**Background**
Riders of small motorcycles need a starter battery that never needs topping up and can be changed with hand tools. We want a sealed 12 V AGM (absorbed-acid) lead-acid motorcycle battery, at 300,000 a year.

**Goals**
- At least 5 Ah, and 75 A of cold cranking current.
- Each cable can be bolted on from above or from the front. The cables end in M5 eyes up to 12 mm across. Bolt centres are 90 mm apart and 10 mm behind the front face, with positive on the right seen from the front.
- The terminals take 2 N m on the bolt and a forward cable pull of 150 N.
- No acid escapes when the motorcycle lies on its side.
- Air stays out. Overcharge gas escapes before the inside reaches 35 kPa, and a flame at the outlet can't reach the cells.
- The battery withstands riding vibration.
- Works cost of 12 euros or less.

**Constraints**
- The tray is 114 x 71 mm inside and 80 mm deep. Its strap holds batteries 127 to 131 mm high.
- Mass is at most 2.7 kg.
- Service is outdoors, from -20 to 45 °C.
- The maker moulds plastics and casts small metal parts. It can't pierce walls inside a deep moulding, and deep mouldings need draft.
- The maker has no lead, lead oxide or glass mat yet. The first build uses materials that it holds, to prove size, fit and assembly. Electrical and mass targets apply to the lead-acid version of the same design.

The designer's answer:

**What the brief comes down to**

A lead-acid cell gives about 2 V, so 12 V takes six in series. I size for 6 Ah and 85 A, to keep a margin over the brief. The case can be 113 x 70 mm, which leaves 0.5 mm a side in the tray. The loads are gas pressure on the walls, a bolt's torque, a cable's pull and vibration.

**First-build materials**

The parts list names zinc for grids, straps and terminals, castable refractory ceramic for the paste and felt for the mats. The maker can cast, spread and fold these, so they prove fit and assembly. They don't make a working cell: zinc dissolves in the acid and the ceramic stores no charge. I therefore size sections and volumes for lead alloy, lead oxide and glass mat, and the ratings and mass below are for those.

**Six cells in one row**

Two rows of three would also fill the tray. Each cell would then be about 35 x 32 mm instead of 17 x 65 mm. Plates would be half as wide, and the same plate area would need 84 of them instead of 42. The cost aim rules that out.

In one row at 17.8 mm pitch, each cell holds three positive plates between four negatives, all 59 x 90 mm. For 6 Ah a cell uses 6 x 3.66 = 22 g of sulfuric acid. The 52 ml dose, at 1.33 g/ml, holds about 29.5 g.

**Keeping the mats squeezed in a drafted cell**

The mats must press on the plates to keep contact under vibration. A mat 1.35 mm thick is folded round each positive plate, which gives six layers. In a group 14.6 mm thick, each layer has (14.6 - 8.8) / 6 = 0.97 mm, a squeeze of 28%.

The moulded cell has 0.5 degrees of draft on each wall. Without correction, the squeeze would be 24% at the foot and only 4% at the top of the mats. Straight ribs on the walls would cure this, but they would have no draft. Two tapered PP shims, 0.18 mm thick at the foot and 1.02 mm at the top, keep the group parallel.

Inner partitions have a cell on both sides, but the end walls don't. These are 3.5 mm thick, against 2.2 mm for the long walls.

**Crossing the partitions without a hole**

The shortest link between cells goes through the partition, but the maker can't pierce one there. The links go over the top instead, which takes 5.5 mm of height above the rim. Every other group is reversed, so a positive strap always faces a negative one.

Each strap at a crossing has a tab 0.8 mm clear of the partition. The two tabs are melted into a bridge 9 mm wide and 3.5 mm thick, 2 mm above the rim. Epoxy in a trough of the lid closes round it. The same epoxy joins lid and container. That settles ABS for the case, as epoxy bonds poorly to untreated PP.

**From the last strap to the cable**

Both end straps have a post, 6 mm thick at its O-ring. A bore of 8.3 mm in the lid leaves 1.15 mm for a 1.5 mm cord, a squeeze of 23%. The post narrows to 5.6 mm under its weld, the smallest section between lugs and cable: 85 A / 24.8 mm² = 3.4 A/mm². Over 19 mm of lead that costs about 14 mV.

The post is fused at the top of the terminal's sleeve, about 15 mm above the O-ring. Resin 6 mm deep then anchors the terminal's flange and tail.

Tapped holes would put the thread in soft metal, and threaded inserts for the two directions would run into each other inside the block. I use one loose steel nut, 9 x 7 x 5 mm, in a pocket 7.3 mm square. It lies flat for the top hole and stands on edge for the front one. The front hole is 6.35 mm above the ledge, so a centred 12 mm eye clears it by 0.35 mm.

At 2 N m the bolt clamps with about 2 / (0.2 x 0.005) = 2,000 N. On bare lead that would be some 55 MPa under the terminal's roof. Lead yields and creeps at that, and a spring washer can only follow, not prevent it. So each hole has a tinned steel bush, 7 mm outside and 5.3 mm inside, that reaches from the nut to the cable's eye. It is 2 mm long in the roof and 2.6 mm in the front wall. Its 16.4 mm² carries the clamp at 122 MPa, about half of mild steel's yield. The tin solders it to the lead, for the current.

**Letting gas out and keeping flame out**

Each cell has a nozzle 8 mm across under an EPDM cap with a 7.5 mm bore. EPDM stays elastic at -20 °C. With a modulus near 1.6 MPa, the 0.8 mm wall lifts at about 1.6 x 0.067 x 0.8 / 4 = 0.021 MPa, or 21 kPa, at the nozzle's top. The nozzle's taper raises this to about 28 kPa at the cap's mouth. The cover stops a cap after 0.5 mm, so it can't blow off.

Gas from all six cells leaves through one porous disc, 8 x 4 mm. The lid grips its lower half and the cover its upper half. Gas enters below the disc and leaves above it, through a notch in the cover's edge.

**How the pieces are made**

- **Container, lid and cover** are injection moulded, which 300,000 a year justifies. They need draft and walls without thick lumps, so the shelf and guard ribs are cored from below.
- **Grids** are cast in a book mould, with bevels from the middle plane. Their wires are thinner than the frame, so the paste closes round them.
- **Straps** are cast straight onto the lugs, which joins three or four plates at once.
- **Terminals** are die cast, with slides for pocket and holes.
- **Caps** are compression moulded and parted at the mouth, so no flash crosses the sealing band.
- **Shims** are cut from extruded tapered strip, and labels are die cut.

Nuts, bolts, O-rings and the porous disc are bought in stock sizes. The steel bushes are bought too, turned to size and hot-dip tinned. The bolts are M5 x 10 with a captive spring washer.

**Order of assembly**

1. Paste the grids, fold the mats, stack the plates and cast the straps on.
2. Add the shims, push the groups into the container and fuse the links.
3. Fill the upturned lid's grooves and troughs with epoxy, and lower the upturned container into it.
4. Press the bushes into the terminals and heat them until their tin solders them in. Fit O-rings and terminals, fuse the posts and pour the resin.
5. Fill the lead-acid version with acid and charge it, then fit caps, disc and cover. The first build stays dry, because zinc in acid gives off hydrogen.
6. Add labels and nuts, and pack the bolts loose.

**Check against the brief**

- **Tray and strap:** met. The case is 113 x 70 mm for a tray of 114 x 71 mm, and 129.2 mm high over both labels for a strap that takes 127 to 131 mm. Draft leaves about 1 mm a side at mid-height for the end walls' 0.6 mm bulge. A bolt in a front hole stands about 2 mm ahead of the case, well above the tray's walls.
- **Mass:** met by calculation, at 2.39 kg in lead, paste and acid against 2.7 kg.
- **5 Ah and 75 A:** to be tested in the lead-acid version. It is sized for 6 Ah and 85 A; the first build can't show either.
- **Cable positions and both bolt directions:** the positions are met, at 90 mm and 10 mm, and both directions have their hole. The thin spot is a 12 mm eye on a front hole, which isn't yet shown to fit: play in both 5.3 mm holes can use 0.3 mm of its 0.35 mm above the ledge. The last 0.05 mm has to cover moulding and casting. Those tolerances must be added up, and the ledge lowered if they come to more.
- **2 N m:** the clamp is met by calculation, as the steel bushes carry its 2,000 N at 122 MPa. A bolt seized in its nut would put its whole torque into the thin pocket walls, which is still to be tested.
- **150 N cable pull:** to be tested. It acts up to 12 mm above the resin, a moment of 1.8 N m.
- **Change with hand tools:** met, as only two M5 bolts with 8 mm heads and the tray's strap hold it.
- **No topping up:** to be tested. The caps keep gas in to recombine, but the water lost on overcharge has to be measured.
- **No acid leak:** to be tested. The seal relies on epoxy at the lid and links, O-ring and resin at the posts, and the caps on the nozzles.
- **Gas below 35 kPa, air kept out:** to be tested. The working gives 21 to 28 kPa, but rubber hardness and size will spread it.
- **Flame:** to be tested. All gas has to pass through the disc, provided that glue closes the 0.1 mm gap round the cover's spigot.
- **Vibration:** to be tested. End walls may bulge about 0.6 mm under gas and mat pressure, which takes some squeeze from the end cells.
- **-20 to 45 °C:** to be tested.
- **12 euros:** not costed; materials, bought pieces, tooling and labour have to be priced before release. One row of cells and straps cast on in one step serve it; two bushes for each terminal count against it.

design.py (build123d, millimetres) builds the pieces and their assembly, and ends with product, the parts list, where each made piece names the folder of its shop programs. Its other words: bodies: what moves as one, the first standing still; joins: how the copies of a body hold; joints: a tree, each at 0 in the pose drawn; loose: taken away before the rest moves; stops: copies that meet at the end of a range; order: each copy with the way it comes from, and how far; show: about six seconds of the product at work; beside: lies by the product; in_place: wound, tied or threaded where it sits; yearly: how many are made in a year; spec: the ratings, loads, sizes and flows of such a product; tools: tool points with their payload; fills: oil, gas, sand, potting or vacuum in a vessel, not drawn.

FILE: design.py
"""12 V 6 Ah AGM motorcycle battery: six cells in a row, terminals at the front, positive on the right."""
from math import radians, tan

from build123d import *

LENGTH, WIDTH, HEIGHT = 113, 70, 129
DRAFT, RIB_DRAFT, CAST_DRAFT, CORE_DRAFT, GRID_DRAFT = 0.5, 1, 1, 2, 15

LEAD = "zinc"
PASTE = "castable refractory ceramic"
GLASS_MAT = "felt"

# Container
CELLS, CELL_PITCH, CELL_W, CELL_R = 6, 17.8, 65.4, 1.8
WALL, FLOOR, PARTITION, FOOT_R, FLOOR_R = 2.2, 2.2, 1, 1.5, 0.6
END_WALL = 3.5  # no neighbouring cell backs it; gas and mat pressure bulge it 0.6, which leaves 21 % of squeeze
REST_Y, REST_W, REST_H = 20, 2, 0.8
RIM_Z, RIM_LEAD, TONGUE_H, GLUE_GAP, GLUE_BED = 108.5, 0.25, 3, 0.3, 0.5
CELL_L = CELL_PITCH - PARTITION
INNER_L = CELLS * CELL_PITCH - PARTITION
SKIRT_Z = RIM_Z - TONGUE_H

# Plates, mats and shims
PLATE_W, PLATE_H = 59, 90  # 86 g of lead dioxide and 52 ml of acid a cell, for 6 Ah
POSITIVES, NEGATIVES, POSITIVE_T, NEGATIVE_T = 3, 4, 1.6, 1
STACK = 14.6  # between the shims; squeezes each mat by 28 %, from foot to top
FRAME_W, TOP_BAR_W, WIRE_W, WIRE_T, GRID_COLUMNS, GRID_ROWS = 1.2, 2.5, 1, 0.7, 5, 8
LUG_W, LUG_H, LUG_Y, TOE_W = 8, 7, 7.5, 4
MAT_W, MAT_H, MAT_T = 63, 92.5, 1.35
FOLD_R = POSITIVE_T / 2
REST_Z = FLOOR + REST_H
PLATE_Z = REST_Z + MAT_T + FOLD_R
SHIM_W = CELL_W - 2 * CELL_R

# Straps, links and posts
STRAP_L, STRAP_W, STRAP_T, STRAP_R, LUG_DIP = 16.2, 10.5, 4.5, 0.5, 2.5
TAB_T, TAB_W, TAB_R, TAB_GAP, TAB_STOCK = 3.5, 9, 1, 0.8, 2.1
BRIDGE_T, BRIDGE_GAP, LINK_RESIN = 3.5, 2, 1
POST_Y, POST_D, POST_PAD, POST_LEAD, POST_DRAFT, POST_STOCK, FUSED_D, FUSED_H = -5.8, 6, 8, 0.5, 0.7, 1.6, 7.6, 3
STRAP_Z = PLATE_Z + PLATE_H + LUG_H - LUG_DIP
BRIDGE_TOP = RIM_Z + BRIDGE_GAP + BRIDGE_T

# Lid
LID_R, BEVEL, EDGE_R = 3.2, 2.5, 0.7
DECK_L, DECK_W, DECK_R, DECK_FRONT = LENGTH - 2 * BEVEL, WIDTH - 2 * BEVEL, 2.1, -13
GUARD_X, GUARD_W, SHELF_FRONT = 31.5, 7.4, -32.2
MARK_X, MARK_Y, MARK_D, SIGN_L, SIGN_W = 20, -24.3, 8.4, 7, 1.3
CHAMBER_L, CHAMBER_FRONT, CHAMBER_BACK, CHAMBER_R = 103.2, -11, 29.8, 0.8
WELL_W, WELL_FRONT, WELL_BACK, WELL_R = 15.6, -30.3, -15, 0.4
BEVEL_Z, LEDGE_Z, SHELF_Z = 111, 117, 124  # the ledge clears a 12 mm eye on a terminal's front hole
MARK_DEPTH, SIGN_H, MARK_SLOPE = 0.5, 0.4, 40
LID_WALL, LIP_T, LIP_LEAD, RIB_T, COVER_SEAT, CHANNEL_BACK = 2, 1, 0.4, 1.2, 1, 1
RING_CORD, SEAT_D, SEAT_DEPTH, CUP_D, BOSS_D, POST_HOLE = 1.5, 8.3, 4, 9.8, 11, 6.2  # for an O-ring 6 x 1.5 under a cup of resin
KEY_L, KEY_W, KEY_H, KEY_PLAY, KEY_YS = 8, 1.6, 1.5, 0.15, (-2, 6)
TROUGH_L, TROUGH_W = PARTITION + 2 * (TAB_GAP + TAB_T + LINK_RESIN), TAB_W + 2 * LINK_RESIN
GROOVE_Z = RIM_Z + GLUE_BED
CEILING_Z = BRIDGE_TOP + LINK_RESIN
CHAMBER_Z = CEILING_Z + LID_WALL
WELL_Z = GROOVE_Z + LID_WALL
SEAT_Z = WELL_Z - SEAT_DEPTH

# Valves and flame arrester
VALVE_PITCH, VALVE_Y, NOZZLE_D, NOZZLE_BORE, NOZZLE_LEAD = 16.5, 20, 8, 5, 0.4
COLLAR_D, GAS_SLOT = 14.5, 2
CAP_H, CAP_WALL, CAP_TOP, CAP_R, CAP_STRETCH, CAP_LIFT = 6, 0.8, 1.5, 0.5, 0.5, 0.5  # 40 Shore A: opens near 22 kPa, reseats by its stretch
DISC_Y, DISC_D, DISC_T, DISC_GRIP, DISC_BORE = 7.5, 8, 4, 0.2, 6.5
SPIGOT_D, SPIGOT_H, SPIGOT_LEAD, DISC_PLAY, OUTLET_ANGLE = 10, 3, 0.3, 0.2, -30

# Cover and labels
COVER_GAP, EAR_FRONT, NOTCH_Y, NOTCH_W, NOTCH_DEPTH = 0.1, -12.5, 5, 3, 1
WARNING_SIZE, WARNING_AT = (96, 40.2, 1.5), (-3.5, 9.4)
BARCODE_SIZE, BARCODE_AT = (40.6, 28.6, 0.5), (-30, 9.6)
COVER_T, LABEL_T = 1.5, 0.1
COVER_Z = HEIGHT - COVER_T
NOZZLE_Z = COVER_Z - CAP_LIFT - CAP_TOP
DISC_Z = COVER_Z - SPIGOT_H - DISC_T / 2

# Terminals, for M5 ring lugs to DIN 46234
TERMINAL_X, TERMINAL_Y, TERMINAL_W, TERMINAL_L, BOLT_HOLE = 45, -25, 12.6, 13, 5.3
TERMINAL_R, TERMINAL_EDGE, TERMINAL_BEVEL = 1.4, 0.5, 1.1
POCKET, POCKET_R, ROOF, BOLT_ROOM, BOLT_ROOM_TIP = 7.3, 0.3, 2, 12.5, 1.5
BUSH_D, BUSH_GRIP, FRONT_BUSH_L = 7, 0.05, 2.6  # the front bush stands just proud of the drafted face, so that the eye bears on steel
STANDOFF, OVERHANG_GAP, TAIL_W, TAIL_T, SLEEVE_BORE, SLEEVE_TOP = 1, 0.5, 10, 3, 6, 126.5
NUT_L, NUT_W, NUT_T, NUT_EDGE = 9, 7, 5, 0.2
BOLT_D, BOLT_PITCH, BOLT_L, HEAD_AF, HEAD_H = 5, 0.8, 10, 8, 3.5  # ISO M5 x 10
WASHER_D, WASHER_T = 9.2, 1.2  # a captive spring washer follows the cable's eye as it beds in
BAGGED = [(63, -29), (63, -18)]  # the bolts come loose with the battery and go on with the cables
FOOT_Z = WELL_Z + STANDOFF
FOOT_FRONT, FOOT_BACK = WELL_FRONT + STANDOFF - TERMINAL_Y, WELL_BACK - STANDOFF - TERMINAL_Y
TERMINAL_H = HEIGHT - FOOT_Z
NECK_H = LEDGE_Z + OVERHANG_GAP - FOOT_Z
POCKET_Z = TERMINAL_H - ROOF - POCKET / 2
TAIL_L = POST_Y - TERMINAL_Y
FUSED_Z = SLEEVE_TOP - FUSED_H
CHANNEL_W = CHAMBER_L - 2 * TERMINAL_X
POLES = (-TERMINAL_X, TERMINAL_X)

UP = (Align.CENTER, Align.CENTER, Align.MIN)


def row(count, pitch):
    """Evenly spaced places about zero."""
    return [(i - (count - 1) / 2) * pitch for i in range(count)]


def cell_face(z):
    """From a cell's middle to its drafted partition, at a height."""
    return CELL_L / 2 - (RIM_Z - z) * tan(radians(DRAFT))


def post_radius(z):
    """The tapered post has its named size at the O-ring."""
    return POST_D / 2 - (z - SEAT_Z - RING_CORD / 2) * tan(radians(POST_DRAFT))


def plate_places(count):
    """One polarity's plates in a cell, upright and evenly spaced."""
    return [Pos(x, 0, PLATE_Z) * Plane.YZ.location for x in row(count, (STACK - NEGATIVE_T) / POSITIVES)]


def bands(width, y0, y1, xs=(0,), mode=Mode.ADD):
    """Sketches a rectangle from y0 to y1 about each x."""
    with Locations(*[(x, (y0 + y1) / 2) for x in xs]):
        Rectangle(width, y1 - y0, mode=mode)


def drafted(amount, angle=DRAFT, mode=Mode.ADD, axis=Axis.Z):
    """Extrudes the last sketch along the axis; a positive angle narrows it on the way."""
    solids = []
    for prism in extrude(amount=amount, mode=Mode.PRIVATE).solids():
        base, *sides, _ = prism.faces().sort_by(axis, reverse=amount < 0)
        solids.append(prism.draft(sides, Plane(base.center(), z_dir=-base.normal_at()), angle))
    add(solids, mode=mode)


CELL_X = row(CELLS, CELL_PITCH)
VALVES = [(x, VALVE_Y) for x in row(CELLS, VALVE_PITCH)]
LINKS = [(x, LUG_Y * (-1) ** i) for i, x in enumerate(row(CELLS - 1, CELL_PITCH))]  # rear and front in turn
POSTS = [(x, POST_Y) for x in POLES]
DISC_X = VALVES[-1][0]


def make_container():
    """Six cells, whose stiff walls keep the plate groups squeezed"""
    with BuildPart() as container:
        with BuildSketch(Plane.XY.offset(SKIRT_Z)):
            RectangleRounded(INNER_L + 2 * END_WALL, CELL_W + 2 * WALL, LID_R)
        drafted(-SKIRT_Z)
        fillet(container.edges().group_by(Axis.Z)[0], FOOT_R)
        with BuildSketch(Plane.XY.offset(SKIRT_Z)):  # tongue for the lid's groove
            RectangleRounded(INNER_L + 2 * PARTITION, CELL_W + 2 * PARTITION, CELL_R + PARTITION)
        drafted(TONGUE_H)
        with BuildSketch(Plane.XY.offset(RIM_Z)):
            with GridLocations(CELL_PITCH, 0, CELLS, 1):
                RectangleRounded(CELL_L, CELL_W, CELL_R)
        drafted(FLOOR - RIM_Z, mode=Mode.SUBTRACT)
        fillet(container.edges(Select.LAST).group_by(Axis.Z)[0], FLOOR_R)
        chamfer(container.edges().group_by(Axis.Z)[-1], RIM_LEAD)
        with BuildSketch(Plane.XY.offset(FLOOR)):  # rests for the plates
            with GridLocations(0, 2 * REST_Y, 1, 2):
                Rectangle(INNER_L, REST_W)
        drafted(REST_H, CORE_DRAFT)
    return container.part


def well_outline():
    """A terminal's well, with the channel that runs back under the cover to the post."""
    with BuildSketch() as well:
        bands(WELL_W, WELL_FRONT, WELL_BACK)
        fillet(well.vertices(), WELL_R)
        bands(CHANNEL_W, WELL_BACK, CHANNEL_BACK)
    return well.sketch


def keys(play=0):
    """Two keys on a well's floor locate the terminal and hold it up, so that resin runs under it"""
    with BuildPart() as pair:
        with BuildSketch():
            with Locations(*[(0, y) for y in KEY_YS]):
                SlotOverall(KEY_L + 2 * play, KEY_W + 2 * play)
        drafted(STANDOFF + KEY_H, CORE_DRAFT)
    return pair.part


def post_seat():
    """Under a well's floor: the O-ring's bore, whose flared mouth leads the ring in and then fills with resin"""
    with BuildPart() as seat:
        with Locations((0, 0, -SEAT_DEPTH)):
            Cylinder(SEAT_D / 2, SEAT_DEPTH - LID_WALL, align=UP)
        with Locations((0, 0, -LID_WALL)):
            Cone(SEAT_D / 2, CUP_D / 2, LID_WALL, align=UP)
    return seat.part


def trough():
    """The room in the lid round a link"""
    with BuildPart() as room:
        with BuildSketch():
            RectangleRounded(TROUGH_L, TROUGH_W, LINK_RESIN)
        drafted(CEILING_Z - SKIRT_Z)
    return room.part


def make_lid():
    guards = (-GUARD_X, GUARD_X)
    with BuildPart() as shelf:
        with BuildSketch(Plane.XY.offset(LEDGE_Z)):
            bands(2 * GUARD_X, SHELF_FRONT, CHAMBER_FRONT)
        drafted(SHELF_Z - LEDGE_Z)
        fillet(shelf.edges().group_by(Axis.Z)[-1].sort_by(Axis.Y)[0], EDGE_R / 2)
    with BuildPart() as lid:
        # Skirt and bevel
        with BuildSketch(Plane.XY.offset(SKIRT_Z)):
            RectangleRounded(LENGTH, WIDTH, LID_R)
        drafted(BEVEL_Z - SKIRT_Z)
        with BuildSketch(Plane.XY.offset(LEDGE_Z), mode=Mode.PRIVATE) as ledge:
            RectangleRounded(DECK_L, DECK_W, DECK_R)
        loft([lid.faces().sort_by(Axis.Z)[-1], ledge.sketch.face()], ruled=True)
        # Deck, guard ribs and the shelf between them
        with BuildSketch(Plane.XY.offset(LEDGE_Z)) as deck:
            bands(DECK_L, DECK_FRONT, DECK_W / 2)
            bands(GUARD_W, -DECK_W / 2, DECK_FRONT, guards)
            fillet(deck.vertices(), DECK_R)
        drafted(HEIGHT - LEDGE_Z)
        fillet(lid.edges().group_by(Axis.Z)[-1], EDGE_R)
        add(shelf.part)
        # Polarity marks: raised signs in shallow dishes
        with BuildSketch(Plane.XY.offset(SHELF_Z)):
            with Locations((-MARK_X, MARK_Y), (MARK_X, MARK_Y)):
                Circle(MARK_D / 2)
        drafted(-MARK_DEPTH, MARK_SLOPE, Mode.SUBTRACT)
        with BuildSketch(Plane.XY.offset(SHELF_Z - MARK_DEPTH)):
            with Locations((-MARK_X, MARK_Y), (MARK_X, MARK_Y), Location((MARK_X, MARK_Y), 90)):
                Rectangle(SIGN_L, SIGN_W)
        drafted(SIGN_H, MARK_SLOPE)
        # Valve chamber; a seat all round, ribs, collars and resin dams carry the cover
        with BuildSketch(Plane.XY.offset(COVER_Z)) as recess:
            bands(CHAMBER_L, CHAMBER_FRONT, CHAMBER_BACK)
            fillet(recess.vertices().group_by(Axis.Y)[-1], CHAMBER_R)
        drafted(COVER_T, -DRAFT, Mode.SUBTRACT)
        with BuildSketch(Plane.XY.offset(COVER_Z)):
            bands(CHAMBER_L - 2 * COVER_SEAT, CHAMBER_FRONT + COVER_SEAT, CHAMBER_BACK - COVER_SEAT)
        drafted(CHAMBER_Z - COVER_Z, mode=Mode.SUBTRACT)
        with BuildSketch(Plane.XY.offset(COVER_Z)):
            bands(RIB_T, CHAMBER_FRONT, CHAMBER_BACK, row(CELLS, VALVE_PITCH))
            bands(CHANNEL_W + 2 * RIB_T, CHAMBER_FRONT, CHANNEL_BACK + RIB_T, POLES)
            with Locations(*VALVES):
                Circle(COLLAR_D / 2)
                Circle(COLLAR_D / 2 - RIB_T, mode=Mode.SUBTRACT)
            with Locations((DISC_X, DISC_Y)):  # the arrester's collar, and a wall that parts the outlet from the chamber
                Circle(SPIGOT_D / 2 + RIB_T)
                Rectangle(CHAMBER_L / 2 - DISC_X, RIB_T, align=Align.MIN)
        drafted(CHAMBER_Z - COVER_Z, -RIB_DRAFT)
        with Locations(*[(x, y, COVER_Z) for x, y in VALVES]):
            Box(COLLAR_D + RIB_T, GAS_SLOT, 2 * GAS_SLOT, mode=Mode.SUBTRACT)
        # Gas comes in under the flame arrester and leaves above it, through the cover's spigot, for the notch
        with BuildSketch(Plane((DISC_X, DISC_Y, COVER_Z))):
            Circle(SPIGOT_D / 2 + COVER_GAP)
        drafted(-SPIGOT_H - COVER_GAP, RIB_DRAFT, Mode.SUBTRACT)
        with Locations((DISC_X, DISC_Y, DISC_Z)):
            Cylinder((DISC_D - DISC_GRIP) / 2, DISC_T, align=UP, mode=Mode.SUBTRACT)
        with BuildSketch(Plane((DISC_X, DISC_Y, COVER_Z))):
            Circle(DISC_BORE / 2)
        drafted(CHAMBER_Z - COVER_Z, RIB_DRAFT, Mode.SUBTRACT)
        with BuildSketch(Plane((DISC_X - DISC_D / 2, DISC_Y, COVER_Z))):
            Rectangle(DISC_D, GAS_SLOT)
        drafted(-2 * DISC_T, RIB_DRAFT, Mode.SUBTRACT)
        with Locations((DISC_X, NOTCH_Y, COVER_Z)):
            Box(CHAMBER_L / 2 - DISC_X, NOTCH_W, NOTCH_DEPTH, align=(Align.MIN, Align.CENTER, Align.MAX), mode=Mode.SUBTRACT)
        # Filling and valve nozzles
        with BuildSketch(Plane.XY.offset(NOZZLE_Z)):
            with Locations(*VALVES):
                Circle(NOZZLE_D / 2)
        drafted(CHAMBER_Z - NOZZLE_Z, -RIB_DRAFT)
        chamfer(lid.edges(Select.LAST).group_by(Axis.Z)[-1], NOZZLE_LEAD)
        with BuildSketch(Plane.XY.offset(NOZZLE_Z)):
            with Locations(*VALVES):
                Circle(NOZZLE_BORE / 2)
        drafted(CEILING_Z - NOZZLE_Z, -RIB_DRAFT, Mode.SUBTRACT)
        # Terminal wells
        with BuildSketch(Plane.XY.offset(WELL_Z)):
            with GridLocations(2 * TERMINAL_X, 0, 2, 1):
                add(well_outline())
        drafted(HEIGHT - WELL_Z, -DRAFT, Mode.SUBTRACT)
        with Locations(*[(x, TERMINAL_Y, WELL_Z) for x in POLES]):
            add(keys())
        # Underside: a lip enters each cell and leaves glue grooves for rim and partitions, with a trough at each link
        with BuildSketch(Plane.XY.offset(SKIRT_Z)):
            groove = PARTITION + GLUE_GAP
            RectangleRounded(INNER_L + 2 * groove, CELL_W + 2 * groove, CELL_R + groove)
            with GridLocations(CELL_PITCH, 0, CELLS, 1):
                RectangleRounded(CELL_L - 2 * GLUE_GAP, CELL_W - 2 * GLUE_GAP, CELL_R - GLUE_GAP, mode=Mode.SUBTRACT)
        drafted(GROOVE_Z - SKIRT_Z, mode=Mode.SUBTRACT)
        chamfer(lid.edges(Select.LAST).group_by(Axis.Z)[0], LIP_LEAD)
        with Locations(*[(x, y, SKIRT_Z) for x, y in LINKS]):
            add(trough(), mode=Mode.SUBTRACT)
        # Each cell's gas space rises into the lid, except under the wells
        for top in (GROOVE_Z, CEILING_Z):
            with BuildSketch(Plane.XY.offset(SKIRT_Z)):
                inset = GLUE_GAP + LIP_T
                with GridLocations(CELL_PITCH, 0, CELLS, 1):
                    RectangleRounded(CELL_L - 2 * inset, CELL_W - 2 * inset, CELL_R - inset)
                with Locations(*LINKS):
                    RectangleRounded(TROUGH_L + 2 * LIP_T, TROUGH_W + 2 * LIP_T, LINK_RESIN + LIP_T, mode=Mode.SUBTRACT)
                if top > WELL_Z:
                    bands(CELL_L, -WIDTH / 2, CHANNEL_BACK + LID_WALL, POLES, Mode.SUBTRACT)
            drafted(top - SKIRT_Z, mode=Mode.SUBTRACT)
        # Shelf and guard ribs are cored out from below, cell by cell
        for width, xs, top in ((2 * GUARD_X + GUARD_W, (0,), SHELF_Z), (GUARD_W, guards, HEIGHT)):
            with BuildSketch(Plane.XY.offset(CEILING_Z)):
                bands(width - 2 * LID_WALL, SHELF_FRONT + LID_WALL, DECK_FRONT, xs)
                bands(PARTITION + 2 * (GLUE_GAP + RIB_T), -WIDTH / 2, 0, row(CELLS - 1, CELL_PITCH), Mode.SUBTRACT)
                with Locations(*LINKS):
                    RectangleRounded(TROUGH_L + 2 * RIB_T, TROUGH_W + 2 * RIB_T, LINK_RESIN + RIB_T, mode=Mode.SUBTRACT)
            drafted(top - LID_WALL - CEILING_Z, mode=Mode.SUBTRACT)
        # Bosses that centre the posts and hold their O-rings
        with Locations(*[(x, y, SKIRT_Z) for x, y in POSTS]):
            Cylinder(BOSS_D / 2, GROOVE_Z - SKIRT_Z, align=UP)
            Cylinder(POST_HOLE / 2, SEAT_Z - SKIRT_Z, align=UP, mode=Mode.SUBTRACT)
            Cone(POST_HOLE / 2 + POST_LEAD, POST_HOLE / 2, POST_LEAD, align=UP, mode=Mode.SUBTRACT)
        with Locations(*[(x, y, WELL_Z) for x, y in POSTS]):
            add(post_seat(), mode=Mode.SUBTRACT)
    return lid.part


def make_cover():
    ear_w = CHANNEL_W - 2 * COVER_GAP
    with BuildPart() as cover:
        with BuildSketch() as plate:
            bands(CHAMBER_L - 2 * COVER_GAP, CHAMBER_FRONT + COVER_GAP, CHAMBER_BACK - COVER_GAP)
            fillet(plate.vertices().group_by(Axis.Y)[-1], CHAMBER_R)
            bands(ear_w, EAR_FRONT, 0, POLES)
            with Locations((CHAMBER_L / 2 - COVER_GAP, NOTCH_Y)):  # gas outlet
                Rectangle(2 * NOTCH_DEPTH, NOTCH_W, mode=Mode.SUBTRACT)
        drafted(COVER_T)
        with BuildSketch():  # flaps reach down to the resin and hide the sleeves
            bands(ear_w, EAR_FRONT, EAR_FRONT + RIB_T, POLES)
        drafted(LEDGE_Z - COVER_Z)
        # A spigot grips the flame arrester's upper half and opens only to the outlet, so that no gas goes round the disc
        with BuildSketch(Plane((DISC_X, DISC_Y, 0))):
            Circle(SPIGOT_D / 2)
            Circle(DISC_BORE / 2, mode=Mode.SUBTRACT)
            with PolarLocations(DISC_D / 2, 1, OUTLET_ANGLE):
                Rectangle(DISC_D, GAS_SLOT, mode=Mode.SUBTRACT)
        drafted(-SPIGOT_H, RIB_DRAFT)
        with Locations((DISC_X, DISC_Y, -SPIGOT_H)):
            seat_r = (DISC_D - DISC_GRIP) / 2
            Cylinder(seat_r, DISC_T / 2 + DISC_PLAY, align=UP, mode=Mode.SUBTRACT)
            Cone(seat_r + SPIGOT_LEAD, seat_r, SPIGOT_LEAD, align=UP, mode=Mode.SUBTRACT)
    return cover.part


def make_valve_cap():
    """A cup that is stretched over its nozzle; gas lifts the wall and escapes under it"""
    bore = NOZZLE_D - CAP_STRETCH
    with BuildPart() as cap:
        with Locations((0, 0, CAP_TOP - CAP_H)):
            Cylinder(bore / 2 + CAP_WALL, CAP_H, align=UP)
            Cylinder(bore / 2, CAP_H - CAP_TOP, align=UP, mode=Mode.SUBTRACT)
        fillet(cap.edges().group_by(Axis.Z)[-1], CAP_R)
    return cap.part


def make_grid(thickness):
    """A frame with its lug, and thinner wires that the paste closes round; all are bevelled from the middle plane"""
    pitch_x = (PLATE_W - 2 * FRAME_W + WIRE_W) / GRID_COLUMNS
    pitch_y = (PLATE_H - FRAME_W - TOP_BAR_W + WIRE_W) / GRID_ROWS
    with BuildPart() as grid:
        with BuildSketch() as frame:
            bands(PLATE_W, 0, PLATE_H)
            fillet(frame.vertices(), FRAME_W)
            bands(LUG_W, PLATE_H, PLATE_H + LUG_H, [LUG_Y])
            if thickness == NEGATIVE_T:  # the negatives stand on toes, the positives in the folds of their mats
                bands(TOE_W, -FOLD_R - MAT_T, 0, (-REST_Y, REST_Y))
            bands(PLATE_W - 2 * FRAME_W, FRAME_W, PLATE_H - TOP_BAR_W, mode=Mode.SUBTRACT)
        drafted(thickness / 2, GRID_DRAFT)
        with BuildSketch():
            bands(PLATE_W - FRAME_W, FRAME_W / 2, PLATE_H - FRAME_W / 2)
            with Locations((0, (FRAME_W + PLATE_H - TOP_BAR_W) / 2)), GridLocations(pitch_x, pitch_y, GRID_COLUMNS, GRID_ROWS):
                Rectangle(pitch_x - WIRE_W, pitch_y - WIRE_W, mode=Mode.SUBTRACT)
        drafted(WIRE_T / 2, GRID_DRAFT)
        mirror(about=Plane.XY)
    return grid.part


def make_paste(thickness):
    """The active mass, struck off level with the grid's frame"""
    with BuildPart() as paste:
        with BuildSketch():
            bands(PLATE_W - FRAME_W, FRAME_W / 2, PLATE_H - FRAME_W / 2)
        extrude(amount=thickness / 2, both=True)
        add(make_grid(thickness), mode=Mode.SUBTRACT)
    return paste.part


def make_separator():
    """A mat folded round a positive plate, at its free thickness"""
    with BuildPart() as mat:
        with BuildSketch(Plane.YZ):
            for radius, mode in ((FOLD_R + MAT_T, Mode.ADD), (FOLD_R, Mode.SUBTRACT)):
                Circle(radius, mode=mode)
                Rectangle(MAT_H, 2 * radius, align=(Align.MIN, Align.CENTER), mode=mode)
        extrude(amount=MAT_W / 2, both=True)
    return mat.part


def shim_section():
    """From an outer plate to the drafted wall of its cell, and from the rests up to the straps."""
    return [(REST_Z, 0), (STRAP_Z, 0), *[(z, cell_face(z) - STACK / 2) for z in (STRAP_Z, REST_Z)]]


def make_shim():
    """A tapered strip on each side of a group keeps its plates parallel and shields them on the way in."""
    with BuildPart() as shim:
        with BuildSketch(Plane.YZ):
            Polygon(*shim_section(), align=None)
        extrude(amount=SHIM_W / 2, both=True)
    return shim.part


def lugs(count, thickness):
    """The lugs of one polarity, as they stand in their strap."""
    with BuildPart() as lug:
        with BuildSketch():
            bands(LUG_W, PLATE_H, PLATE_H + LUG_H)
        drafted(thickness / 2, GRID_DRAFT)
        mirror(about=Plane.XY)
    with BuildPart() as tips:
        with Locations(*[Pos(0, 0, -STRAP_Z) * place for place in plate_places(count)]):
            add(lug.part)
    return tips.part


def make_link_strap(count, thickness, welded=True):
    """Its tab stands clear of the partition. Two tabs are melted down into a bridge, in a steel comb that shields the rim under it"""
    tab_x = CELL_L / 2 - TAB_GAP - TAB_T / 2
    with BuildPart() as strap:
        with BuildSketch():
            RectangleRounded(STRAP_L, STRAP_W, STRAP_R)
        drafted(STRAP_T, CAST_DRAFT)
        with BuildSketch(Plane((tab_x, 0, STRAP_T))):
            RectangleRounded(TAB_T, TAB_W, TAB_R)
        drafted(BRIDGE_TOP - STRAP_Z - STRAP_T + (-BRIDGE_T if welded else TAB_STOCK), CAST_DRAFT)
        if welded:
            with BuildSketch(Plane((CELL_PITCH / 2, 0, BRIDGE_TOP - STRAP_Z))):
                RectangleRounded(CELL_PITCH - 2 * tab_x + TAB_T, TAB_W, TAB_R)
            extrude(amount=-BRIDGE_T)
            split(bisect_by=Plane.YZ.offset(CELL_PITCH / 2), keep=Keep.BOTTOM)
        add(lugs(count, thickness), mode=Mode.SUBTRACT)
    return strap.part


def make_link_seal():
    """Epoxy in the upturned lid's trough closes round the bridge, both tabs and the partition's edge"""
    with BuildPart() as seal:
        add(trough())
        split(bisect_by=Plane.XY.offset(LIP_LEAD))
        add(Pos(0, 0, -SKIRT_Z) * make_container(), mode=Mode.SUBTRACT)
        with PolarLocations(0, 2):
            add(Pos(-CELL_PITCH / 2, 0, STRAP_Z - SKIRT_Z) * make_link_strap(POSITIVES, POSITIVE_T), mode=Mode.SUBTRACT)
    return seal.part


def post(top):
    """From the top of its strap up to a height"""
    with BuildPart() as pin:
        Cone(post_radius(STRAP_Z + STRAP_T), post_radius(top), top - STRAP_Z - STRAP_T, align=UP)
    return pin.part


def make_post_strap(count, thickness, way=1, welded=True):
    """An end strap; its post rises through the lid and the terminal's sleeve, and is fused at the top, far from O-ring and well floor"""
    x, y = way * (TERMINAL_X - CELL_X[-1]), POST_Y + LUG_Y
    with BuildPart() as strap:
        with BuildSketch():
            RectangleRounded(STRAP_L, STRAP_W, STRAP_R)
            with Locations((x, y)):
                Circle(POST_PAD / 2)
        drafted(STRAP_T, CAST_DRAFT)
        add(Pos(x, y, STRAP_T) * post(FUSED_Z if welded else SLEEVE_TOP + POST_STOCK))
        fillet(strap.faces().filter_by(Plane.XY).sort_by(Axis.Z)[1].inner_wires().edges(), STRAP_R)
        if welded:
            with Locations((x, y, FUSED_Z - STRAP_Z)):
                Cone(SLEEVE_BORE / 2, FUSED_D / 2, FUSED_H, align=UP)
        else:
            chamfer(strap.edges().group_by(Axis.Z)[-1], POST_LEAD)
        add(lugs(count, thickness), mode=Mode.SUBTRACT)
    return strap.part


def nut_pocket(way):
    """Square, so that the nut lies flat for the top hole or on edge for the front one and cannot turn.
    It opens outboard; its end wall stops the nut under the holes and braces the block"""
    with BuildPart() as pocket:
        with BuildSketch(Plane.YZ.offset(-way * NUT_L / 2)):
            with Locations((0, POCKET_Z)):
                RectangleRounded(POCKET, POCKET, POCKET_R)
        drafted(way * TERMINAL_W, -CAST_DRAFT, axis=Axis.X)
    return pocket.part


def bolt_hole():
    """Through the roof and on under the nut, so that a longer bolt does not bottom."""
    with BuildPart() as hole:
        with BuildSketch(Plane.XY.offset(TERMINAL_H)):
            Circle(BOLT_HOLE / 2 + (TERMINAL_H - POCKET_Z) * tan(radians(DRAFT)))
        drafted(-BOLT_ROOM - BOLT_ROOM_TIP)
        chamfer(hole.edges().sort_by(Axis.Z)[0], BOLT_ROOM_TIP)
    return hole.part


def make_terminal(way=1, cored=True):
    back = TERMINAL_L - TERMINAL_W / 2
    with BuildPart() as terminal:
        with BuildSketch() as block:
            bands(TERMINAL_W, -TERMINAL_W / 2, back)
            fillet(block.vertices(), TERMINAL_R)
        drafted(TERMINAL_H, CAST_DRAFT)
        top = terminal.edges().group_by(Axis.Z)[-1]
        fillet(top, TERMINAL_EDGE)
        split(bisect_by=Plane(top.sort_by(Axis.Y)[-1].center() - (0, TERMINAL_BEVEL, 0), z_dir=(0, -1, -1)))
        with BuildSketch():  # a flange and a tail anchor it under the resin
            with Locations((0, (FOOT_FRONT + FOOT_BACK) / 2)):
                RectangleRounded(WELL_W - 2 * STANDOFF, FOOT_BACK - FOOT_FRONT, TERMINAL_EDGE)
            bands(TAIL_W, 0, TAIL_L)
        drafted(TAIL_T, CAST_DRAFT)
        with BuildSketch(Plane((0, TAIL_L, 0))):  # sleeve round the post
            Circle(TAIL_W / 2)
        drafted(SLEEVE_TOP - FOOT_Z, CAST_DRAFT)
        with BuildSketch():  # the front overhangs the resin and the rim of the well
            bands(WELL_W, -TERMINAL_W, FOOT_FRONT)
        extrude(amount=NECK_H, mode=Mode.SUBTRACT)
        if cored:
            add([nut_pocket(way), bolt_hole(), Pos(0, 0, -STANDOFF) * keys(KEY_PLAY)], mode=Mode.SUBTRACT)
            with Locations((0, 0, POCKET_Z)):
                for turn in (0, 90):  # bores for the bushes, through the roof and the front
                    Cylinder((BUSH_D - BUSH_GRIP) / 2, POCKET, rotation=(turn, 0, 0), align=UP, mode=Mode.SUBTRACT)
            with BuildSketch(Plane((0, TAIL_L, FUSED_Z - FOOT_Z))):
                Circle(SLEEVE_BORE / 2)
            drafted(FOOT_Z - FUSED_Z, -CAST_DRAFT, Mode.SUBTRACT)
            with Locations((0, TAIL_L, FUSED_Z - FOOT_Z)):  # countersink for the melted post
                Cone(SLEEVE_BORE / 2, FUSED_D / 2, FUSED_H, align=UP, mode=Mode.SUBTRACT)
    return terminal.part


def make_potting():
    """Fills the well to its rim: under and all round the terminal's foot, and round the post down to the O-ring."""
    with BuildPart() as potting:
        with BuildSketch():
            add(well_outline())
        drafted(LEDGE_Z - WELL_Z, -DRAFT)
        add(Pos(0, POST_Y) * post_seat())
        split(bisect_by=Plane.XY.offset(-LID_WALL))  # the squeezed ring takes up the bore below
        add(Pos(0, TERMINAL_Y, STANDOFF) * make_terminal(cored=False), mode=Mode.SUBTRACT)
        add(Pos(0, TERMINAL_Y) * keys(), mode=Mode.SUBTRACT)
        add(Pos(0, POST_Y, STRAP_Z + STRAP_T - WELL_Z) * post(FUSED_Z), mode=Mode.SUBTRACT)
    return potting.part


def make_label(size):
    with BuildPart() as label:
        with BuildSketch():
            RectangleRounded(*size)
        extrude(amount=LABEL_T)
    return label.part


def make_o_ring():
    with BuildPart() as ring:
        Torus((POST_D + RING_CORD) / 2, RING_CORD / 2)
    return ring.part


def make_nut():
    with BuildPart() as nut:
        Box(NUT_L, NUT_W, NUT_T, align=UP)
        chamfer(nut.edges().filter_by(Axis.X), NUT_EDGE)
        Hole(BOLT_D / 2)
    return nut.part


def make_bush(length):
    """Carries the bolt's clamp from the cable's eye to the nut, past the soft lead"""
    with BuildPart() as bush:
        Cylinder(BUSH_D / 2, length, align=UP)
        Hole(BOLT_HOLE / 2)
    return bush.part


def make_flame_arrester():
    with BuildPart() as disc:
        Cylinder(DISC_D / 2, DISC_T, align=UP)
    return disc.part


def make_bolt():
    with BuildPart() as bolt:
        with BuildSketch():
            RegularPolygon(HEAD_AF / 2, 6, major_radius=False)
        extrude(amount=HEAD_H)
        for diameter, length in ((WASHER_D, WASHER_T), (BOLT_D, BOLT_L)):
            with Locations((0, 0, -length)):
                Cylinder(diameter / 2, length, align=UP)
        chamfer(bolt.edges().sort_by(Axis.Z)[0], BOLT_PITCH / 2)
    return bolt.part


if __name__ == "__main__":
    groups = [Location((x, 0, 0), 180 * i) for i, x in enumerate(CELL_X)]  # every other one is reversed
    positives = [group * place for group in groups for place in plate_places(POSITIVES)]
    negatives = [group * Rot(Z=180) * place for group in groups for place in reversed(plate_places(NEGATIVES))]
    positive_straps = [Location((x, LUG_Y * (-1) ** i, STRAP_Z)) for i, x in enumerate(CELL_X)]
    negative_straps = [Location((x, -LUG_Y * (-1) ** i, STRAP_Z), 180) for i, x in enumerate(CELL_X)]
    positive_grid, negative_grid = make_grid(POSITIVE_T), make_grid(NEGATIVE_T)
    positive_paste, negative_paste = make_paste(POSITIVE_T), make_paste(NEGATIVE_T)
    positive_link, negative_link = make_link_strap(POSITIVES, POSITIVE_T), make_link_strap(NEGATIVES, NEGATIVE_T)
    separator, cap, ring = make_separator(), make_valve_cap(), make_o_ring()
    shim, link_seal, potting = make_shim(), make_link_seal(), make_potting()
    nut, bolt = make_nut(), make_bolt()
    top_bush, front_bush = make_bush(ROOF), make_bush(FRONT_BUSH_L)
    assembly = Compound(children=[
        Location() * make_container(),  # Container-1
        *[place * positive_grid for place in positives],  # Positive grid
        *[place * positive_paste for place in positives],  # Positive paste
        *[place * separator for place in positives],  # Separator
        *[place * negative_grid for place in negatives],  # Negative grid
        *[place * negative_paste for place in negatives],  # Negative paste
        *[Location((x, 0, 0), turn) * Plane.YZ.offset(STACK / 2).location * shim for x in CELL_X for turn in (180, 0)],  # Shim
        *[place * positive_link for place in positive_straps[:-1]],  # Positive link strap
        *[place * negative_link for place in negative_straps[1:]],  # Negative link strap
        positive_straps[-1] * make_post_strap(POSITIVES, POSITIVE_T),  # Positive post strap-1
        Location((CELL_X[0], -LUG_Y, STRAP_Z)) * make_post_strap(NEGATIVES, NEGATIVE_T, -1),  # Negative post strap-1
        Location() * make_lid(),  # Lid-1
        *[Location((x, y, SKIRT_Z)) * link_seal for x, y in LINKS],  # Link seal
        *[Location((x, y, SEAT_Z + RING_CORD / 2)) * ring for x, y in POSTS],  # O-ring
        Location((-TERMINAL_X, TERMINAL_Y, FOOT_Z)) * make_terminal(-1),  # Negative terminal-1
        Location((TERMINAL_X, TERMINAL_Y, FOOT_Z)) * make_terminal(1),  # Positive terminal-1
        *[Location((x, TERMINAL_Y, HEIGHT - ROOF)) * top_bush for x in POLES],  # Top bush
        *[Location((x, TERMINAL_Y - POCKET / 2, FOOT_Z + POCKET_Z), (90, 0, 0)) * front_bush for x in POLES],  # Front bush
        Location((-TERMINAL_X, 0, WELL_Z)) * potting,  # Black potting-1
        Location((TERMINAL_X, 0, WELL_Z)) * potting,  # Red potting-1
        *[Location((x, y, NOZZLE_Z)) * cap for x, y in VALVES],  # Valve cap
        Location((DISC_X, DISC_Y, DISC_Z)) * make_flame_arrester(),  # Flame arrester-1
        Location((0, 0, COVER_Z)) * make_cover(),  # Cover-1
        Location((*WARNING_AT, HEIGHT)) * make_label(WARNING_SIZE),  # Warning label-1
        Location((*BARCODE_AT, HEIGHT + LABEL_T)) * make_label(BARCODE_SIZE),  # Barcode label-1
        *[Location((x, TERMINAL_Y, HEIGHT - ROOF - POCKET)) * nut for x in POLES],  # Nut
        *[Location((x, y, HEAD_H), (180, 0, 0)) * bolt for x, y in BAGGED],  # Bolt
    ])


def cell_entries(cell):
    """The joins within one cell's plate group, and the steps that build it and push it in."""
    straps = {"Positive": f"Positive link strap-{cell + 1}" if cell < CELLS - 1 else "Positive post strap-1",
              "Negative": f"Negative link strap-{cell}" if cell else "Negative post strap-1"}
    joins, steps = [], []
    for layer in sorted(range(POSITIVES + NEGATIVES), reverse=cell % 2):  # left to right
        pole, count = ("Positive", POSITIVES) if layer % 2 else ("Negative", NEGATIVES)
        n = cell * count + layer // 2 + 1
        grid, paste, plate = f"{pole} grid-{n}", f"{pole} paste-{n}", f"{pole} plate {n}"
        joins += [[paste, grid, "overmould"], [straps[pole], grid, "overmould"]]  # paste is spread and cured, the strap is fused on
        pasting = [{"put": [grid]}, {"put": [paste], "in_place": "poured"}]  # stiff paste, pressed in
        if pole == "Positive":  # the mat is folded round the plate, not slid on
            pasting.append({"put": [f"Separator-{n}"], "from": [0, 0, -1], "travel": MAT_H + LUG_H})
        steps += [{"group": plate, "steps": pasting}, {"put": [f"@{plate}"], "from": [1, 0, 0], "travel": CELL_PITCH}]
    steps.append(from_above(*straps.values()))  # the upturned group dips its lugs into the molten straps
    steps += [{"put": [f"Shim-{2 * cell + n}"], "from": [way, 0, 0], "travel": CELL_PITCH} for n, way in ((1, -1), (2, 1))]
    return joins, [{"group": f"cell {cell + 1}", "steps": steps}, from_above(f"@cell {cell + 1}", travel=HEIGHT)]


def from_above(*copies, travel=25):
    return {"put": list(copies), "from": [0, 0, 1], "travel": travel}


def made(folder, material, finish, **more):
    return {"folder": folder, "material": material, "finish": finish, **more}


LEAD_GREY = "#8c8d90"
CELL_ENTRIES = [cell_entries(cell) for cell in range(CELLS)]
CAPS = [f"Valve cap-{n + 1}" for n in range(CELLS)]
TERMINALS, BOLTS = ["Negative terminal-1", "Positive terminal-1"], ["Bolt-1", "Bolt-2"]

product = {
    "name": "12 V AGM motorcycle battery",
    "yearly": 300000,
    "pieces": {
        "Container": made("container", "ABS", "black plastic"),
        "Lid": made("lid", "ABS", "black plastic"),
        "Cover": made("cover", "ABS", "black plastic"),
        "Valve cap": made("valve_cap", "rubber EPDM", "black rubber"),
        "Positive grid": made("positive_grid", LEAD, LEAD_GREY),
        "Negative grid": made("negative_grid", LEAD, LEAD_GREY),
        "Positive paste": made("positive_paste", PASTE, "#4a2c22"),
        "Negative paste": made("negative_paste", PASTE, "#77797c"),
        "Separator": made("separator", GLASS_MAT, "white felt"),
        "Shim": made("shim", "PP", "white plastic"),
        "Link seal": made("link_seal", "cast epoxy", "#c9b98a plastic"),
        "Positive link strap": made("positive_link_strap", LEAD, LEAD_GREY, set=True),
        "Negative link strap": made("negative_link_strap", LEAD, LEAD_GREY, set=True),
        "Positive post strap": made("positive_post_strap", LEAD, LEAD_GREY, set=True),
        "Negative post strap": made("negative_post_strap", LEAD, LEAD_GREY, set=True),
        "Positive terminal": made("positive_terminal", LEAD, LEAD_GREY),
        "Negative terminal": made("negative_terminal", LEAD, LEAD_GREY),
        "Black potting": made("potting", "cast epoxy", "black plastic"),
        "Red potting": made("potting", "cast epoxy", "#b0121a plastic"),
        "Warning label": made("warning_label", "polyester film", "black plastic"),
        "Barcode label": made("barcode_label", "polyester film", "white plastic"),
        "O-ring": {"bought": "ORING 6x1.5", "material": "rubber EPDM"},
        "Top bush": {"bought": "steel bush 7 x 5.3 x 2, turned and tinned", "material": "steel", "finish": "#c8cacc", "grams": 0.26},
        "Front bush": {"bought": "steel bush 7 x 5.3 x 2.6, turned and tinned", "material": "steel", "finish": "#c8cacc", "grams": 0.34},
        "Flame arrester": {"bought": "porous sintered PE vent filter disc 8 x 4", "material": "porous HDPE", "finish": "white plastic", "grams": 0.12},
        "Bolt": {"bought": "hexagon bolt M5 x 10 with captive spring washer", "material": "steel", "finish": "zinc steel", "grams": 3.1,
                 "threads": [{"male": True, "d": BOLT_D, "pitch": BOLT_PITCH, "from": [0, 0, -WASHER_T], "to": [0, 0, -BOLT_L]}]},
        "Nut": {"bought": "rectangular battery terminal nut M5, 9 x 7 x 5", "material": "steel", "finish": "zinc steel", "grams": 1.8,
                "threads": [{"male": False, "d": BOLT_D, "pitch": BOLT_PITCH, "from": [0, 0, 0], "to": [0, 0, NUT_T]}]},
    },
    "bodies": {"battery": ["Container-1"], "negative nut": ["Nut-1"], "positive nut": ["Nut-2"]},
    "joins": [
        *[join for joins, _ in CELL_ENTRIES for join in joins],
        *[[f"Positive link strap-{n}", f"Negative link strap-{n}", "weld"] for n in range(1, CELLS)],  # lead, fused by torch
        ["Lid-1", "Container-1", "glue"],  # epoxy in the grooves
        *[[f"Link seal-{n}", other, "glue"] for n in range(1, CELLS)
          for other in ("Lid-1", "Container-1", f"Positive link strap-{n}", f"Negative link strap-{n}")],
        ["Negative terminal-1", "Negative post strap-1", "weld"], ["Positive terminal-1", "Positive post strap-1", "weld"],  # likewise, in a steel chill ring
        *[[f"{colour} potting-1", other, "glue"] for colour, pole in (("Black", "Negative"), ("Red", "Positive"))
          for other in ("Lid-1", f"{pole} terminal-1", f"{pole} post strap-1")],
        *[[f"{place} bush-{n}", terminal, "press"] for n, terminal in enumerate(TERMINALS, 1) for place in ("Top", "Front")],  # then soldered by their tin
        *[[cap, "Lid-1", "press"] for cap in CAPS],
        ["Flame arrester-1", "Lid-1", "press"], ["Flame arrester-1", "Cover-1", "press"],
        ["Cover-1", "Lid-1", "glue"],  # all round its seat and spigot and on the ribs, clear of the gas slots
        ["Warning label-1", "Cover-1", "glue"], ["Barcode label-1", "Warning label-1", "glue"],  # self-adhesive
    ],
    "joints": [{"name": body, "type": "slide", "on": "battery", "moves": body, "at": [way * TERMINAL_X, TERMINAL_Y, FOOT_Z + POCKET_Z],
                "axis": [way, 0, 0], "range": [0, TERMINAL_W], "loose": True} for body, way in (("negative nut", -1), ("positive nut", 1))],
    "stops": [{"joint": "negative nut", "at": 0, "between": ["Nut-1", "Negative terminal-1"]},
              {"joint": "positive nut", "at": 0, "between": ["Nut-2", "Positive terminal-1"]}],
    "order": [
        {"put": ["Container-1"]},
        *[step for _, steps in CELL_ENTRIES for step in steps],
        from_above("Lid-1"),
        {"put": [f"Link seal-{n}" for n in range(1, CELLS)], "in_place": "poured"},  # into the upturned lid, just before the container is lowered in
        from_above("O-ring-1", "O-ring-2"),
        *[step for n, terminal in enumerate(TERMINALS, 1) for step in (
            {"group": f"terminal {n}", "steps": [{"put": [terminal]}, from_above(f"Top bush-{n}"),
                                                 {"put": [f"Front bush-{n}"], "from": [0, -1, 0], "travel": 25}]},
            from_above(f"@terminal {n}"))],
        {"put": ["Black potting-1", "Red potting-1"], "in_place": "poured"},
        from_above(*CAPS, "Flame arrester-1"), from_above("Cover-1"), from_above("Warning label-1"), from_above("Barcode label-1"),
        {"put": ["Nut-1"], "from": [-1, 0, 0], "travel": 20}, {"put": ["Nut-2"], "from": [1, 0, 0], "travel": 20},
        from_above(*BOLTS),
    ],
    "beside": BOLTS,
    "show": [{"move": {"negative nut": TERMINAL_W, "positive nut": TERMINAL_W}, "seconds": 2},
             {"move": {"positive nut": 0}, "seconds": 2}, {"move": {"negative nut": 0}, "seconds": 2}],
    "fills": [{"in": "Container-1", "of": "electrolyte", "litres": 0.31}],  # six doses of sulfuric acid, 1.33 g/ml, soaked up before the caps go on
    "spec": {"size": [LENGTH, WIDTH, HEIGHT], "volts": 12, "amps": 85, "ah": 6, "ka": 0.6,  # amps: cold cranking; the fuse is the vehicle's
             "grams": 2390,
             "loads": [{"in": "Container-1", "bar": 0.35},  # mat pressure of 0.2 bar on the end walls comes on top
                       *[{"on": copy, "newtons": 200, "way": [0, -1, 0]} for copy in TERMINALS],
                       *[{"on": copy, "newtons": 400, "way": [way, 0, 0], "at": [x, TERMINAL_Y + way * (TERMINAL_W + POCKET) / 4, HEIGHT - ROOF]}
                         for copy, x in zip(TERMINALS, POLES) for way in (-1, 1)]],
             "flows": [{"of": "air", "bar": 0.2, "in": [VALVES[0][0] - NOZZLE_D / 2 - CAP_WALL, VALVE_Y, CHAMBER_Z + GAS_SLOT],
                        "out": [CHAMBER_L / 2 - NOTCH_DEPTH / 2, NOTCH_Y, COVER_Z + COVER_T / 2], "bore": 1}],
             "mates": [[f"{place} bush-{n}", "lug M5"] for n in (1, 2) for place in ("Top", "Front")],
             "swap": {"pull": [0, 0, 1], "grip": "Lid-1", "release": "terminal bolts and tray strap", "live": False, "tools": True}},  # changed with the ignition off; its terminals stay at 12 V
}
